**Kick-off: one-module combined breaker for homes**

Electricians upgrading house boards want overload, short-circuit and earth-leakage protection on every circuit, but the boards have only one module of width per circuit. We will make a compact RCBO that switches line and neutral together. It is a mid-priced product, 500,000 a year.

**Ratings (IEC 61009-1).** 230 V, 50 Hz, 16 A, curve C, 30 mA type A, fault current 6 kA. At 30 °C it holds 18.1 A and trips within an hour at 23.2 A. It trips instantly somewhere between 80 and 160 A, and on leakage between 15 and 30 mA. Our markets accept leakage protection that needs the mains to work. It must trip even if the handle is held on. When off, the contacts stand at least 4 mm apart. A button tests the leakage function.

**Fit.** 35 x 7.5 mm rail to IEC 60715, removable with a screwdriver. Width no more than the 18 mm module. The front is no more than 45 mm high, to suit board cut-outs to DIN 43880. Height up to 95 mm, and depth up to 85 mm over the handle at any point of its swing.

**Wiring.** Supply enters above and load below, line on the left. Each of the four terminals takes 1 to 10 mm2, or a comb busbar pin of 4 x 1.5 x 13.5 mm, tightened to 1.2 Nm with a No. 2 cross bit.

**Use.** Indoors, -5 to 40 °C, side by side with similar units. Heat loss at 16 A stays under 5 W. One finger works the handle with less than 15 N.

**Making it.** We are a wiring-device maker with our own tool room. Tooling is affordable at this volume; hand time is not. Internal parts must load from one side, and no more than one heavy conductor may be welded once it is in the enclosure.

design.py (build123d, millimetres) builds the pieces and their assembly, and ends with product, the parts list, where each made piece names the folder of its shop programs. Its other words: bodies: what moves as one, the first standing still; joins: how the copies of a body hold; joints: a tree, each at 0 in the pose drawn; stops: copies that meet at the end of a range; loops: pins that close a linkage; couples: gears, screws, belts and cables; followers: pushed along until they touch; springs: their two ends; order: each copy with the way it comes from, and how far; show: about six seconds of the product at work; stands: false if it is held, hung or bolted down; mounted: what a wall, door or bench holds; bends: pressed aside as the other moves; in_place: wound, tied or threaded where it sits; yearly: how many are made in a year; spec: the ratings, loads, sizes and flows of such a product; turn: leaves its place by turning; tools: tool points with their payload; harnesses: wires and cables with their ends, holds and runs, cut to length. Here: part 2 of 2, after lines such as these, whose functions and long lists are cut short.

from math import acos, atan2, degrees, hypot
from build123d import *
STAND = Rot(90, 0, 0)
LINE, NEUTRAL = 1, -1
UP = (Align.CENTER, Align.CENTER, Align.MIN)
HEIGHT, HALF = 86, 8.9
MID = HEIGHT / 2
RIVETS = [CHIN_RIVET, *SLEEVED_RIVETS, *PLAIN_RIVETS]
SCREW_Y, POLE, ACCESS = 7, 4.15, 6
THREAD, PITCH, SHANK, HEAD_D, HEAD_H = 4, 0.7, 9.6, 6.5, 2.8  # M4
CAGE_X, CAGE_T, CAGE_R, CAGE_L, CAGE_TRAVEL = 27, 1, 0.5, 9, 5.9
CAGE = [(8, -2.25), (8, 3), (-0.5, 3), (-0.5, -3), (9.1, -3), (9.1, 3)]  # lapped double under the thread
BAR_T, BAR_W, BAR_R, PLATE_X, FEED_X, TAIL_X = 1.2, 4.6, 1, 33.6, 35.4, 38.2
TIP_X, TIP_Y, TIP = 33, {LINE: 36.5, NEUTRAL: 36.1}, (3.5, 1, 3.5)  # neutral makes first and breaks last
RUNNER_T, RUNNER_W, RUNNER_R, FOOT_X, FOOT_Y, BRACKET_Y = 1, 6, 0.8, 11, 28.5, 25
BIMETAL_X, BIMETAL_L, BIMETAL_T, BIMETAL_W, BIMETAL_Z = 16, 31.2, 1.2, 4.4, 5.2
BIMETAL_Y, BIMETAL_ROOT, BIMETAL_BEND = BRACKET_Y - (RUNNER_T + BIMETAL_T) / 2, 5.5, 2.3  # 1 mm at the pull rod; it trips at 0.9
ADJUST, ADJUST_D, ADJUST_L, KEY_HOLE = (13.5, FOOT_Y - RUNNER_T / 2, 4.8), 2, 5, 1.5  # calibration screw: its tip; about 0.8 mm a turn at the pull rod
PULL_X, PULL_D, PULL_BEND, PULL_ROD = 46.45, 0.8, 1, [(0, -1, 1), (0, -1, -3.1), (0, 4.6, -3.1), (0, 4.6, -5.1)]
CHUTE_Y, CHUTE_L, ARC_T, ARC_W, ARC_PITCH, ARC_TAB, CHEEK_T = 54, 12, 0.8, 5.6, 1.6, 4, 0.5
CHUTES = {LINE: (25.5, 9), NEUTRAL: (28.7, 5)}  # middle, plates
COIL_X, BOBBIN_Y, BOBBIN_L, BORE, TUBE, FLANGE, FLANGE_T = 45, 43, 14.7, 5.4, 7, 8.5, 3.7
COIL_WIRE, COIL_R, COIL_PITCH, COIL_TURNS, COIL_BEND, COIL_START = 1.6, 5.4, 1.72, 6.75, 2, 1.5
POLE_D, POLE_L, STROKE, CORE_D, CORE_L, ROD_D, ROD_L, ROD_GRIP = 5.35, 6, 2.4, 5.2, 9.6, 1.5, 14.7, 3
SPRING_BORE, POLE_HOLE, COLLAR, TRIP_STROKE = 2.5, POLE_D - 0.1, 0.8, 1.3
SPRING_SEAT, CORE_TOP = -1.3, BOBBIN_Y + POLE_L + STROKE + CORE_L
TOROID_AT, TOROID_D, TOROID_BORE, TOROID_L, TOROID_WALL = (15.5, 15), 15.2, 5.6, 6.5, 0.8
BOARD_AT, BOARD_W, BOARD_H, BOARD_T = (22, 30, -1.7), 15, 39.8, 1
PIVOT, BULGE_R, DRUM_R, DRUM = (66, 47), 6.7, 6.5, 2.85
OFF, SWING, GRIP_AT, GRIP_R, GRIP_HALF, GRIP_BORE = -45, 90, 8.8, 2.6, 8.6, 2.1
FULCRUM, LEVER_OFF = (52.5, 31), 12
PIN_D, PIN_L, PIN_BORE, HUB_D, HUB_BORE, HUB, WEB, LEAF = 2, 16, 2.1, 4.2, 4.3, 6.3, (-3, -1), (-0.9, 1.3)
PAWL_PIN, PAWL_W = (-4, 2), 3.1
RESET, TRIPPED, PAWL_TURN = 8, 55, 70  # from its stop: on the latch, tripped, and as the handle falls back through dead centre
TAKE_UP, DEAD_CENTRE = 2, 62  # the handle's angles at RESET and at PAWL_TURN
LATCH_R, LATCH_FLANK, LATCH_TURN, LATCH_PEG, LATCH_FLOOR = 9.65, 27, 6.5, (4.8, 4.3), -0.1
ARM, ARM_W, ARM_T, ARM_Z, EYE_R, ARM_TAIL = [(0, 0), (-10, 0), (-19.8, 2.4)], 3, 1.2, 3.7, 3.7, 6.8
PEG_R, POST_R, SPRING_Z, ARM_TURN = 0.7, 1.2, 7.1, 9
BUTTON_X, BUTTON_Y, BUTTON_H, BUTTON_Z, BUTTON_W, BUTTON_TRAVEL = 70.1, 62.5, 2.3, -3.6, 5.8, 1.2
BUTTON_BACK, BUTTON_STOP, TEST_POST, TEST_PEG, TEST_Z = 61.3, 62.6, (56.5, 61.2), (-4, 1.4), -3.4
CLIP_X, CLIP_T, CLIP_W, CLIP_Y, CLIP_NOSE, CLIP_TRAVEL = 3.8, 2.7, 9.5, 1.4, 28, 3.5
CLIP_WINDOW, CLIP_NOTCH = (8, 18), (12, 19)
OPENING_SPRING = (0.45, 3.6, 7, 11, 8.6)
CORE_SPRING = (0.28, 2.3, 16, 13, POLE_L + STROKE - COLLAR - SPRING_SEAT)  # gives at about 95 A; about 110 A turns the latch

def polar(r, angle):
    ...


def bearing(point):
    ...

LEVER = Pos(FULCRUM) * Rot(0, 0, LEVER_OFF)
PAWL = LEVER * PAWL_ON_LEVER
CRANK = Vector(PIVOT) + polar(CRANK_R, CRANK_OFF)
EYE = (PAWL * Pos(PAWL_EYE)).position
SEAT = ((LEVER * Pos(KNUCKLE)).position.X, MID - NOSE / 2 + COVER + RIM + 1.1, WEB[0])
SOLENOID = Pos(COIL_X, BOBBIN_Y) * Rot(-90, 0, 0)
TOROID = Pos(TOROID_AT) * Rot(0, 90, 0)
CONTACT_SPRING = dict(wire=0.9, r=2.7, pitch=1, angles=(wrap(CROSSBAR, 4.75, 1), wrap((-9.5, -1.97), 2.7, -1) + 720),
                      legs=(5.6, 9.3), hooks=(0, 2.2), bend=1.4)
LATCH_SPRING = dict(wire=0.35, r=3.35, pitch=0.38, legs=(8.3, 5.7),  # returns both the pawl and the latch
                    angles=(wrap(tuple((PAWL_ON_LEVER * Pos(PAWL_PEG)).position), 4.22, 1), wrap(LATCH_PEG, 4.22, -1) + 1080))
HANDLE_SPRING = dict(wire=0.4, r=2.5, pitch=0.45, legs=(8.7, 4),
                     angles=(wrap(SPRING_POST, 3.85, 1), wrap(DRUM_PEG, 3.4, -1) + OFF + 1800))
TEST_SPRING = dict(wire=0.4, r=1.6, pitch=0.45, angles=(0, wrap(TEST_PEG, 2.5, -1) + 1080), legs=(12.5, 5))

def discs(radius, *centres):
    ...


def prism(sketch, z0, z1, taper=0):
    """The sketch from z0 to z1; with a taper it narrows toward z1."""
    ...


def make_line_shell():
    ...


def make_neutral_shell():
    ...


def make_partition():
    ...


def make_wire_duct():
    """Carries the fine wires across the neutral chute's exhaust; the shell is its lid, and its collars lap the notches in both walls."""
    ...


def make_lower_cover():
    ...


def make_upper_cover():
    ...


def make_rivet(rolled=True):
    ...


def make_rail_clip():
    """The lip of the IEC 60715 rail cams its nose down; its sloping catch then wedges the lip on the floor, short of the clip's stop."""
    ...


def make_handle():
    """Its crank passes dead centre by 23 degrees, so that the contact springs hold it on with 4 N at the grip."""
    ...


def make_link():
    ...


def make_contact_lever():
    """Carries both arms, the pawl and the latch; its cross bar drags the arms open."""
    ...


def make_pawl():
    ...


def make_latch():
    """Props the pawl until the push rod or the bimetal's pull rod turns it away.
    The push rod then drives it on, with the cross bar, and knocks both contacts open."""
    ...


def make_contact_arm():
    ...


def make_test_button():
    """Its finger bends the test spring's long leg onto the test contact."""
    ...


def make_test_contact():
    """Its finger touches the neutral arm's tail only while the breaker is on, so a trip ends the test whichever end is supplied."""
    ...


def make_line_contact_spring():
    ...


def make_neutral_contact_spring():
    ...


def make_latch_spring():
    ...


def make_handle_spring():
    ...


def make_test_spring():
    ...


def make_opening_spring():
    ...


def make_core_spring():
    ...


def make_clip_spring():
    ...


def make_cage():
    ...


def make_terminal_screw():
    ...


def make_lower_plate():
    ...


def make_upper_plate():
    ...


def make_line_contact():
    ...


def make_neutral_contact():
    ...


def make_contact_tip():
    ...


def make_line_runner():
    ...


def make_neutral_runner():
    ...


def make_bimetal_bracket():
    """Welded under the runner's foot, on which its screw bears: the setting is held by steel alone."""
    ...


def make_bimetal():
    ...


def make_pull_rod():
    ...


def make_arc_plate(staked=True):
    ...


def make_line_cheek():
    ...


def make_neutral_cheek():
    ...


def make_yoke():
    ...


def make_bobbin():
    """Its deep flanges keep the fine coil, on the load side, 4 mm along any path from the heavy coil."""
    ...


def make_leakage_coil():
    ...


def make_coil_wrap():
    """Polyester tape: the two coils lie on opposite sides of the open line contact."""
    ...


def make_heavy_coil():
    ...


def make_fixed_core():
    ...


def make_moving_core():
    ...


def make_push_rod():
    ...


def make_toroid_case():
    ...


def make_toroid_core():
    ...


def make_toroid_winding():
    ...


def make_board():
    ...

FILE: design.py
def make_calibration_screw():  # ISO 4026 M2 x 5
    with BuildPart() as part:
        add(prism(discs(ADJUST_D / 2), -ADJUST_L, 0))
        chamfer(part.edges().sort_by(Axis.Z)[0], 0.24)
        with BuildSketch():
            RegularPolygon(0.45, 6, major_radius=False)
        extrude(amount=-2.3, mode=Mode.SUBTRACT)
    return part.part


def make_pin(length):  # ISO 2338
    with BuildPart() as part:
        Cylinder(PIN_D / 2, length, align=UP)
        chamfer(part.edges().filter_by(GeomType.CIRCLE), 0.2)
    return part.part


def at(x, y, z=0):
    """A point or direction of the case frame, as the product stands."""
    return [round(x, 2), round(-z, 2), round(y, 2)]


def on(place, *point):
    return at(*(place * Pos(*point)).position)


def leg_tip(place, spring, end):
    angle = spring["angles"][end]
    tip = polar(spring["r"], angle) + polar(spring["legs"][end], angle + (90 if end else -90))
    return on(place, tip.X, tip.Y, spring["pitch"] * (angle - spring["angles"][0]) / 360)


TERMINALS = [(y, side * POLE) for side in (LINE, NEUTRAL) for y in (HEIGHT - SCREW_Y, SCREW_Y)]
ARC_PLATES = [(x + (k - (n - 1) / 2) * ARC_PITCH, CHUTE_Y, side * POLE) for side, (x, n) in CHUTES.items() for k in range(n)]
CHEEK_Z = [way * (ARC_W + CHEEK_T) / 2 for way in (1, -1)]
BIMETAL = Pos(BIMETAL_X, BIMETAL_Y, BIMETAL_Z)
HANDLE_SPRING_AT, LATCH_SPRING_AT, TEST_SPRING_AT = Pos(*PIVOT, -5.5), LEVER * Pos(0, 0, 1.6), Pos(*TEST_POST, TEST_Z)

if __name__ == "__main__":
    rivet, cage, screw, plate, tip = make_rivet(), make_cage(), make_terminal_screw(), make_lower_plate(), make_contact_tip()
    arm, arc_plate, line_cheek, neutral_cheek = make_contact_arm(), make_arc_plate(), make_line_cheek(), make_neutral_cheek()
    assembly = Compound(children=[
        STAND * make_line_shell(),  # Line shell-1
        STAND * make_neutral_shell(),  # Neutral shell-1
        STAND * make_partition(),  # Partition-1
        STAND * make_upper_cover(),  # Upper cover-1
        STAND * make_lower_cover(),  # Lower cover-1
        *[STAND * Pos(place) * rivet for place in RIVETS],  # Rivet
        STAND * Pos(CLIP_X, 0) * make_rail_clip(),  # Rail clip-1
        STAND * Pos(CLIP_X, CLIP_WINDOW[0]) * Rot(-90, 0, 0) * make_clip_spring(),  # Clip spring-1
        STAND * Pos(PIVOT) * Rot(0, 0, OFF) * make_handle(),  # Handle-1
        STAND * HANDLE_SPRING_AT * make_handle_spring(),  # Handle spring-1
        STAND * Pos(*PIVOT, -PIN_L / 2) * make_pin(PIN_L),  # Pivot pin-1
        STAND * Pos(CRANK) * Rot(0, 0, bearing(tuple(EYE - CRANK))) * make_link(),  # Link-1
        STAND * LEVER * make_contact_lever(),  # Contact lever-1
        STAND * PAWL * Pos(0, 0, PAWL_PIN[0]) * make_pin(PAWL_PIN[1] - PAWL_PIN[0]),  # Pawl pin-1
        STAND * PAWL * make_pawl(),  # Pawl-1
        STAND * LEVER * make_latch(),  # Latch-1
        STAND * LATCH_SPRING_AT * make_latch_spring(),  # Latch spring-1
        *[STAND * LEVER * Pos(0, 0, side * ARM_Z) * arm for side in (LINE, NEUTRAL)],  # Contact arm
        STAND * LEVER * Pos(0, 0, SPRING_Z) * make_line_contact_spring(),  # Line contact spring-1
        STAND * LEVER * Pos(0, 0, -SPRING_Z) * make_neutral_contact_spring(),  # Neutral contact spring-1
        STAND * Pos(SEAT) * Rot(-90, 0, 0) * make_opening_spring(),  # Opening spring-1
        STAND * Pos(0, 0, BUTTON_Z) * make_test_button(),  # Test button-1
        STAND * TEST_SPRING_AT * make_test_spring(),  # Test spring-1
        STAND * Pos(0, 0, -POLE) * make_test_contact(),  # Test contact-1
        *[STAND * Pos(CAGE_X, y, z) * Rot(90 if y < MID else -90, 0, 0) * cage for y, z in TERMINALS],  # Cage
        *[STAND * Pos(PLATE_X + BAR_T / 2, y, z) * Rot(0, 90, 0) * Rot(0, 0, 45) * screw for y, z in TERMINALS],  # Terminal screw
        *[STAND * Pos(0, 0, side * POLE) * plate for side in (LINE, NEUTRAL)],  # Lower plate
        STAND * Pos(0, 0, POLE) * make_upper_plate(),  # Upper plate-1
        STAND * Pos(0, 0, POLE) * make_line_contact(),  # Line contact-1
        STAND * Pos(0, 0, -POLE) * make_neutral_contact(),  # Neutral contact-1
        *[STAND * Pos(TIP_X, y, side * ARM_Z) * tip for side, y in TIP_Y.items()],  # Contact tip
        STAND * Pos(0, 0, POLE) * make_line_runner(),  # Line runner-1
        STAND * Pos(0, 0, -POLE) * make_neutral_runner(),  # Neutral runner-1
        STAND * Pos(0, 0, POLE) * make_bimetal_bracket(),  # Bimetal bracket-1
        STAND * BIMETAL * make_bimetal(),  # Bimetal-1
        STAND * Pos(PULL_X, BIMETAL_Y, BIMETAL_Z) * make_pull_rod(),  # Pull rod-1
        STAND * Pos(ADJUST) * Rot(90, 0, 0) * Pos(0, 0, ADJUST_L) * make_calibration_screw(),  # Calibration screw-1
        *[STAND * Pos(place) * Rot(0, 90, 0) * arc_plate for place in ARC_PLATES],  # Arc plate
        *[STAND * Pos(CHUTES[LINE][0], CHUTE_Y, POLE + z) * line_cheek for z in CHEEK_Z],  # Line cheek
        *[STAND * Pos(CHUTES[NEUTRAL][0], CHUTE_Y, z - POLE) * neutral_cheek for z in CHEEK_Z],  # Neutral cheek
        STAND * make_yoke(),  # Yoke-1
        STAND * SOLENOID * make_bobbin(),  # Bobbin-1
        STAND * SOLENOID * make_leakage_coil(),  # Leakage coil-1
        STAND * SOLENOID * make_coil_wrap(),  # Coil wrap-1
        STAND * SOLENOID * Pos(0, 0, COIL_START) * make_heavy_coil(),  # Heavy coil-1
        STAND * SOLENOID * make_fixed_core(),  # Fixed core-1
        STAND * SOLENOID * Pos(0, 0, SPRING_SEAT) * make_core_spring(),  # Core spring-1
        STAND * SOLENOID * Pos(0, 0, POLE_L + STROKE) * make_moving_core(),  # Moving core-1
        STAND * SOLENOID * Pos(0, 0, POLE_L + STROKE + ROD_GRIP - ROD_L) * make_push_rod(),  # Push rod-1
        STAND * TOROID * make_toroid_case(),  # Toroid case-1
        STAND * TOROID * Pos(0, 0, TOROID_WALL) * make_toroid_core(),  # Toroid core-1
        STAND * TOROID * Pos(0, 0, TOROID_WALL) * make_toroid_winding(),  # Toroid winding-1
        STAND * Pos(BOARD_AT) * Rot(0, 180, 0) * make_board(),  # Board-1
        STAND * make_wire_duct(),  # Wire duct-1
    ])


def made(material, finish, *names, **more):
    return {name: {"folder": name.lower().replace(" ", "_"), "material": material, "finish": finish, **more} for name in names}


def copies(name, first, last):
    return [f"{name}-{k}" for k in range(first, last + 1)]


def put(way, *names, travel=25):
    return {"put": list(names), "from": way, "travel": travel}


def group(name, first, *steps):
    return {"group": name, "steps": [{"put": [first]}, *steps]}


def hinge(name, base, point, **more):
    return {"name": name, "type": "hinge", "on": base, "moves": name, "at": point, "axis": TO_LINE, **more}


def end(copy, by, point, out, **more):
    return {"on": copy, "by": by, "at": point, "out": out, **more}


def pads(reference):
    return {"board": "Board-1", "ref": reference, "out": TO_NEUTRAL}


def lead(name, after, start, finish, length, way, *wires):
    """One run of wire, led by hand along points of the case frame."""
    return {"name": name, "after": after, "ends": {"a": start, "b": finish}, "runs": [["a", length, *[at(*p) for p in way], "b"]],
            "wires": [[net, f"a.{k}", f"b.{k}", size, amps] for k, (net, size, amps) in enumerate(wires, 1)]}


TO_LINE, TO_NEUTRAL, TO_FRONT, TO_BACK, TO_TOP, TO_FOOT = at(0, 0, 1), at(0, 0, -1), at(1, 0), at(-1, 0), at(0, 1), at(0, -1)
SCREW_TURN = 360 * CAGE_TRAVEL / PITCH

product = {
    "name": "Compact 1P+N RCBO, C16, 30 mA",
    "yearly": 500000,
    "pieces": {
        **made("PA6 V0", "#e4e4e0 plastic", "Line shell", "Neutral shell", "Partition", "Wire duct", "Upper cover", "Lower cover"),
        **made("PA6 V0", "#ffb400 plastic", "Handle"),
        **made("PA6 V0", "#45454e plastic", "Test button"),
        **made("acetal (POM)", "#1e1e26 plastic", "Rail clip"),
        **made("PA6-GF30 V0", "#d8d0b8 plastic", "Contact lever", "Pawl"),
        **made("PBT-GF30 V0", "white plastic", "Latch", "Bobbin", "Push rod", "Toroid case"),
        **made("cold-heading steel C10C", "zinc steel", "Fixed core", "Moving core"),
        **made("bolt steel 23MnB4", "zinc steel", "Terminal screw",
               threads=[{"male": True, "d": THREAD, "pitch": PITCH, "from": [0, 0, 0], "to": [0, 0, SHANK - 1]}]),
        **made("steel DC01", "zinc steel", "Cage",
               threads=[{"male": False, "d": THREAD, "pitch": PITCH, "from": [CAGE[0][0] - CAGE_T / 2, 0, 0], "to": [CAGE[-1][0] + CAGE_T / 2, 0, 0]}]),
        **made("steel DC01", "nickel", "Yoke", "Line runner", "Neutral runner"),
        **made("steel DC01", "nickel", "Bimetal bracket", threads=[{"male": False, "d": ADJUST_D, "pitch": 0.4, **{
            key: [ADJUST[0], BRACKET_Y + way * RUNNER_T / 2, ADJUST[2] - POLE] for key, way in (("from", -1), ("to", 1))}}]),
        **made("steel DC01", "nickel", "Arc plate", set=True),
        **made("cold-heading steel C10C", "zinc steel", "Rivet", set=True),
        **made("copper ETP", "silver", "Contact arm", "Lower plate", "Upper plate", "Line contact", "Neutral contact"),
        **made("copper ETP", "copper", "Heavy coil"),
        **made("copper winding", "copper", "Leakage coil", "Toroid winding"),
        **made("insulation winding", "yellow plastic", "Coil wrap", flexible=True),  # polyester tape
        **made("phosphor bronze", "nickel", "Test contact", flexible=True),
        **made("silver contact AgSnO2", "silver", "Contact tip"),
        **made("bimetal strip steel", "steel", "Bimetal"),
        **made("stainless steel 304", "stainless steel", "Link", "Pull rod"),
        **made("spring steel", "steel", "Opening spring", "Core spring", "Clip spring", "Line contact spring", "Neutral contact spring"),
        **made("stainless spring steel 301", "stainless steel", "Handle spring", "Latch spring"),
        **made("stainless spring steel 301", "nickel", "Test spring"),
        **made("vulcanised fibre", "#9c2f26 plastic", "Line cheek", "Neutral cheek"),
        **made("nanocrystalline iron ribbon", "steel", "Toroid core"),
        **made("FR4", "green plastic", "Board"),
        "Pivot pin": {"bought": "ISO2338 2x16"},
        "Pawl pin": {"bought": "ISO2338 2x6"},
        "Calibration screw": {"bought": "ISO4026 M2x5"},
    },
    "bodies": {
        "case": ["Line shell-1"], "handle": ["Handle-1"], "link": ["Link-1"], "lever": ["Contact lever-1", "Pawl pin-1"],
        "pawl": ["Pawl-1"], "latch": ["Latch-1"], "line arm": ["Contact arm-1"], "neutral arm": ["Contact arm-2"],
        "core": ["Moving core-1", "Push rod-1"],  # the core spring keeps the rod's collar against the core
        "button": ["Test button-1"], "clip": ["Rail clip-1"], "bimetal": ["Pull rod-1"],
        **{f"screw {k}": [f"Terminal screw-{k}"] for k in range(1, 5)}, **{f"cage {k}": [f"Cage-{k}"] for k in range(1, 5)},
    },
    "joins": [
        *[[rivet, "Neutral shell-1", "stake"] for rivet in copies("Rivet", 1, 9)],
        *[[plate, cheek, "stake"] for plate in copies("Arc plate", 1, 9) for cheek in copies("Line cheek", 1, 2)],
        *[[plate, cheek, "stake"] for plate in copies("Arc plate", 10, 14) for cheek in copies("Neutral cheek", 1, 2)],
        # silver-brazed between electrodes
        ["Contact tip-1", "Line contact-1", "solder"], ["Contact tip-2", "Neutral contact-1", "solder"],
        # resistance-welded; the bimetal over a flat anvil between bracket and foot
        ["Heavy coil-1", "Line contact-1", "weld"], ["Heavy coil-1", "Upper plate-1", "weld"],
        ["Bimetal bracket-1", "Line runner-1", "weld"], ["Bimetal-1", "Bimetal bracket-1", "weld"], ["Bimetal-1", "Pull rod-1", "weld"],
        ["Fixed core-1", "Yoke-1", "press"],  # knurled
        ["Coil wrap-1", "Leakage coil-1", "glue"],  # by the tape's adhesive
        # varnished
        ["Leakage coil-1", "Bobbin-1", "glue"], ["Toroid winding-1", "Toroid core-1", "glue"], ["Toroid winding-1", "Toroid case-1", "glue"],
    ],
    "joints": [
        # the pawl turns by RESET onto the latch while the handle turns by TAKE_UP; over this range it stays on its stop
        hinge("handle", "case", at(*PIVOT), range=[0, SWING], after={"pawl": 0}),
        hinge("link", "handle", at(*CRANK)),
        hinge("lever", "case", at(*FULCRUM)),
        hinge("latch", "lever", at(*FULCRUM), range=[0, LATCH_TURN]),
        hinge("pawl", "lever", on(PAWL, 0, 0), range=[0, PAWL_TURN], after={"handle": DEAD_CENTRE, "core": TRIP_STROKE}),
        *[hinge(f"{pole} arm", "lever", at(*FULCRUM), range=[0, ARM_TURN]) for pole in ("line", "neutral")],
        hinge("bimetal", "case", on(BIMETAL, BIMETAL_ROOT, 0), axis=TO_NEUTRAL, range=[0, BIMETAL_BEND], flexes="Bimetal-1"),  # bent by its heat
        {"name": "core", "type": "slide", "on": "case", "moves": "core", "at": at(COIL_X, BOBBIN_Y + 12), "axis": TO_FOOT, "range": [0, STROKE]},
        {"name": "button", "type": "slide", "on": "case", "moves": "button", "at": at(66, BUTTON_Y, BUTTON_Z), "axis": TO_BACK, "range": [0, BUTTON_TRAVEL]},
        {"name": "clip", "type": "slide", "on": "case", "moves": "clip", "at": at(CLIP_X, 15), "axis": TO_FOOT, "range": [0, CLIP_TRAVEL]},
        *[{"name": f"screw {k}", "type": "hinge", "on": "case", "moves": f"screw {k}", "at": at(46, y, z), "axis": TO_BACK, "range": [0, SCREW_TURN]}
          for k, (y, z) in enumerate(TERMINALS, 1)],
        *[{"name": f"cage {k}", "type": "slide", "on": "case", "moves": f"cage {k}", "at": at(30, y, z), "axis": TO_FRONT, "range": [0, CAGE_TRAVEL]}
          for k, (y, z) in enumerate(TERMINALS, 1)],
    ],
    "loops": [{"between": ["link", "pawl"], "at": at(*EYE), "axis": TO_LINE}],
    "couples": [{"follows": f"cage {k}", "drive": f"screw {k}", "ratio": PITCH / 360, "between": [f"Cage-{k}", f"Terminal screw-{k}"]} for k in range(1, 5)],
    "bends": [["Test contact-1", "Contact arm-2"]],
    "followers": [{"joint": "latch", "between": ["Latch-1", "Push rod-1", "Pull rod-1", "Pawl-1"], "toward": -1},
                  {"joint": "line arm", "between": ["Contact arm-1", "Contact tip-1"], "toward": -1},
                  {"joint": "neutral arm", "between": ["Contact arm-2", "Contact tip-2"], "toward": -1}],
    "stops": [{"joint": "handle", "at": 0, "between": ["Handle-1", "Lower cover-1"]},
              {"joint": "handle", "at": SWING, "between": ["Handle-1", "Upper cover-1"]},
              {"joint": "pawl", "at": 0, "between": ["Pawl-1", "Contact lever-1"]},
              {"joint": "pawl", "at": PAWL_TURN, "between": ["Contact lever-1", "Line shell-1"]},  # through the link
              {"joint": "latch", "at": LATCH_TURN, "between": ["Latch-1", "Contact lever-1"]},
              {"joint": "clip", "at": 0, "between": ["Rail clip-1", "Line shell-1"]},
              {"joint": "clip", "at": CLIP_TRAVEL, "between": ["Rail clip-1", "Line shell-1"]},
              {"joint": "button", "at": 0, "between": ["Test button-1", "Partition-1"]},
              {"joint": "button", "at": BUTTON_TRAVEL, "between": ["Test button-1", "Neutral shell-1"]},
              {"joint": "core", "at": 0, "between": ["Moving core-1", "Partition-1"]},
              {"joint": "core", "at": STROKE, "between": ["Moving core-1", "Fixed core-1"]}],
    "springs": [
        {"copy": "Opening spring-1", "from": ["case", at(*SEAT)], "to": ["lever", on(Pos(SEAT), 0, OPENING_SPRING[4])]},
        {"copy": "Clip spring-1", "from": ["case", at(CLIP_X, CLIP_WINDOW[0])], "to": ["clip", at(CLIP_X, CLIP_WINDOW[1])]},
        {"copy": "Core spring-1", "from": ["case", on(SOLENOID, 0, 0, SPRING_SEAT)], "to": ["core", on(SOLENOID, 0, 0, SPRING_SEAT + CORE_SPRING[4])]},
        # the legs slide on their pegs and posts
        *[{"copy": name, "from": [first, leg_tip(place, spring, 0)], "to": [last, leg_tip(place, spring, 1)]} for name, place, spring, first, last in (
            ("Handle spring-1", HANDLE_SPRING_AT, HANDLE_SPRING, "case", "handle"),
            ("Latch spring-1", LATCH_SPRING_AT, {**LATCH_SPRING, "legs": (7.4, 4.9)}, "pawl", "latch"),
            ("Test spring-1", TEST_SPRING_AT, {**TEST_SPRING, "legs": (4.1, 3.4)}, "button", "case"),
            ("Line contact spring-1", LEVER * Pos(0, 0, SPRING_Z), {**CONTACT_SPRING, "pitch": -CONTACT_SPRING["pitch"]}, "lever", "line arm"),
            ("Neutral contact spring-1", LEVER * Pos(0, 0, -SPRING_Z), CONTACT_SPRING, "lever", "neutral arm"))],
    ],
    "harnesses": [
        lead("Line braid", "@lever", end("Contact arm-1", "weld", on(LEVER, ARM_W / 2, 5.6, ARM_Z), at(1, 0.1, 0.3)),
             end("Bimetal-1", "weld", on(BIMETAL, BIMETAL_L - 3, BIMETAL_T / 2, 1.1), at(1, 0.4)), 26, [(58.3, 31, 6), (53, 26, 6.3)],
             ("L", "2 mm2 PTFE flex brown", 16)),
        lead("Neutral braid", "Contact arm-2", end("Contact arm-2", "weld", on(LEVER, -0.3, 5.1, -ARM_Z - ARM_T / 2), at(1, 0, -0.8)),
             end("Neutral runner-1", "weld", at(29, 25.4, -5.5), TO_FRONT), 42, [(57.8, 31, -6.4), (50, 24.5, -6), (38, 24.5, -5.5)],
             ("N", "2 mm2 PTFE flex blue", 16)),
        lead("Line primary", "@line terminal", end("Bimetal bracket-1", "weld", at(11.8, 24.5, 2.2), at(-0.3, -1)),
             end("Lower plate-1", "weld", at(33, 16.8, 3.4), TO_BACK), 28, [(11.6, 17.8, 1.8), (15.5, 15.6, 1.3), (22, 15.7, 1.3)], ("L", "2 mm2 PTFE brown", 16)),
        # its second weld is the only one made in the case: the plate's tail stands free for the welding tongs
        lead("Neutral primary", "@neutral terminal", end("Neutral runner-1", "weld", at(28, 26, -2.6), TO_BACK, after="Contact arm-2"),
             end("Lower plate-2", "weld", at(33, 16.8, -3.4), TO_BACK), 48, [(15.5, 27, -2.2), (9.3, 21, -2), (15.5, 15.6, -1.3), (22, 15.7, -1.3)],
             ("N", "2 mm2 PTFE blue", 16)),
        # soldered to its plate on the bench, and drawn up through the partition's window
        lead("Line supply", "Board-1", pads("J1"), end("Lower plate-1", "solder", at(33, 19.5, 2.6), TO_BACK, after="@line terminal"), 47,
             [(18, 45, -6.8), (18.5, 29.5, -6.3), (21, 25, -6), (24.5, 20, -3), (26, 19, 1)], ("L", "AWG30 PTFE 600 V brown", 0.07)),
        lead("Neutral supply", "Board-1", pads("J2"), end("Lower plate-2", "solder", at(33, 19.5, -5.6), TO_BACK), 53,
             [(9.5, 48, -6.8), (11.5, 29.5, -6.5), (18, 24.5, -7), (26, 20.3, -6.5)], ("N", "AWG30 PTFE 600 V blue", 0.01)),
        lead("Sensing leads", "Board-1", pads("L2"), end("Toroid winding-1", "lead", at(21.7, 19.3, -2.8), TO_FRONT, pitch=0.8, row=TO_NEUTRAL), 21,
             [(16.5, 29, -5.4), (19, 25, -4.6), (24, 22, -3.8)], ("REF", "AWG32 PTFE white", 0.001), ("SENSE", "AWG32 PTFE white", 0.001)),
        lead("Trip coil leads", "Wire duct-1", pads("L1"),
             end("Leakage coil-1", "lead", on(SOLENOID, 0, FLANGE / 2, BOBBIN_L - 0.4), TO_NEUTRAL, pitch=0.8, row=TO_FRONT), 41,
             [(20, 66.2, -7), (38.5, 66.2, -7), (43, 62, -7)], ("LIMITED", "AWG32 PTFE 600 V red", 0.01), ("COIL", "AWG32 PTFE 600 V red", 0.01)),
        lead("Test lead", "Wire duct-1", pads("J3"), end("Test spring-1", "solder", leg_tip(TEST_SPRING_AT, TEST_SPRING, 1), at(-0.7, 0.2, -1)), 40,
             [(22, 64.5, -7), (38.5, 64.4, -7), (46, 62.3, -6.3)], ("TEST", "AWG32 PTFE 600 V black", 0.07)),
    ],
    "order": [
        group("line chute", "Line cheek-1", put(TO_NEUTRAL, *copies("Arc plate", 1, 9)), put(TO_NEUTRAL, "Line cheek-2")),
        group("neutral chute", "Neutral cheek-1", put(TO_NEUTRAL, *copies("Arc plate", 10, 14)), put(TO_NEUTRAL, "Neutral cheek-2")),
        group("toroid", "Toroid core-1", {"put": ["Toroid winding-1"], "in_place": "wound"}, put(TO_BACK, "Toroid case-1")),
        group("thermal release", "Line runner-1", put(TO_FOOT, "Bimetal bracket-1"), put(TO_FOOT, "Bimetal-1"), put(TO_FRONT, "Pull rod-1"),
              put(TO_FOOT, "Calibration screw-1")),
        group("fine coil", "Bobbin-1", {"put": ["Leakage coil-1"], "in_place": "wound"}, {"put": ["Coil wrap-1"], "in_place": "wound"}),
        group("coils", "Line contact-1", put(TO_FOOT, "Contact tip-1"), put(TO_FRONT, "Heavy coil-1"), put(TO_LINE, "Upper plate-1"),
              put(TO_TOP, "@fine coil")),
        group("striker", "Moving core-1", put(TO_FOOT, "Push rod-1")),
        group("magnetic release", "Yoke-1", put(TO_BACK, "@coils"),
              put(TO_FOOT, "Fixed core-1"), put(TO_TOP, "Core spring-1"), put(TO_TOP, "@striker"),
              put(TO_TOP, "Cage-1"), put(TO_FRONT, "Terminal screw-1")),
        group("line terminal", "Lower plate-1", put(TO_FOOT, "Cage-2"), put(TO_FRONT, "Terminal screw-2")),
        group("neutral contact", "Neutral contact-1", put(TO_FOOT, "Contact tip-2"), put(TO_TOP, "Cage-3"), put(TO_FRONT, "Terminal screw-3")),
        group("neutral terminal", "Lower plate-2", put(TO_FOOT, "Cage-4"), put(TO_FRONT, "Terminal screw-4")),
        group("lever", "Contact lever-1", put(TO_LINE, "Pawl pin-1"), put(TO_LINE, "Pawl-1"), put(TO_LINE, "Latch-1"), put(TO_LINE, "Latch spring-1"),
              put(TO_LINE, "Contact arm-1"), put(TO_LINE, "Line contact spring-1"), put(TO_LINE, "Link-1")),
        group("button", "Upper cover-1", put(TO_BACK, "Test button-1")),
        group("clip", "Rail clip-1", put(TO_BACK, "Clip spring-1")),
        # the current paths are welded in fixtures, outside the case
        group("line path", "@thermal release",
              {**put(TO_NEUTRAL, "@lever"), "turn": {"at": at(*FULCRUM), "axis": TO_NEUTRAL, "angle": 10}},  # half closed, past the pull rod
              put(TO_NEUTRAL, "@toroid"), put(TO_NEUTRAL, "@line terminal")),
        group("neutral path", "Neutral runner-1", put(TO_NEUTRAL, "Contact arm-2")),
        {"put": ["Line shell-1"]},
        *[put(TO_NEUTRAL, name) for name in (
            "Pivot pin-1", "@magnetic release", "@line path", "@line chute", "Handle-1", "Partition-1", "Opening spring-1", "@neutral path",
            "Neutral contact spring-1", "Handle spring-1", "@neutral terminal", "@neutral contact", "@neutral chute", "Test contact-1",
            "Test spring-1", "Board-1", "Wire duct-1", "@button", "Lower cover-1", "@clip", "Neutral shell-1")],
        put(TO_LINE, *copies("Rivet", 1, 9)),
    ],
    "show": [*[step for trip in ([{"button": BUTTON_TRAVEL}, {"core": TRIP_STROKE}], [{"bimetal": BIMETAL_BEND}]) for step in (
                 {"move": {"handle": TAKE_UP, "pawl": RESET}, "seconds": 0.1},
                 {"move": {"handle": SWING, "pawl": RESET}, "seconds": 0.9},
                 *[{"move": move, "seconds": 0.5} for move in trip],
                 {"move": {"pawl": TRIPPED}, "seconds": 0.3},
                 *[{"move": {"handle": handle, "pawl": pawl, "core": 0, "button": 0, "bimetal": 0}, "seconds": 0.2, "steady": True}
                   for handle, pawl in ((DEAD_CENTRE, PAWL_TURN), (SWING / 2, 63), (20, 40), (0, 0))])],
             {"move": {"clip": CLIP_TRAVEL}, "seconds": 0.5},
             {"move": {"clip": 0}, "seconds": 0.4}],
    "stands": False,
    "mounted": ["Line shell-1", "Neutral shell-1"],
    "spec": {"mates": [["Line shell-1", "DIN foot"],
                       *[[f"Cage-{k}", "comb terminal", at(CAGE_X + CAGE_TRAVEL / 2, HEIGHT * (y > MID), z), TO_TOP if y > MID else TO_FOOT]
                         for k, (y, z) in enumerate(TERMINALS, 1)]],
             "swap": {"pull": TO_FRONT, "grip": "Line shell-1", "release": "clip", "live": False, "tools": True},
             "volts": 230, "amps": 16, "hz": 50, "ka": 6, "bil_kv": 4, "watts_lost": 3.9, "ip": "IP20", "size": [75, 2 * HALF, HEIGHT],
             "work": [{"drive": "handle", "by": "finger", "out": "lever", "travel": 20}]},
}
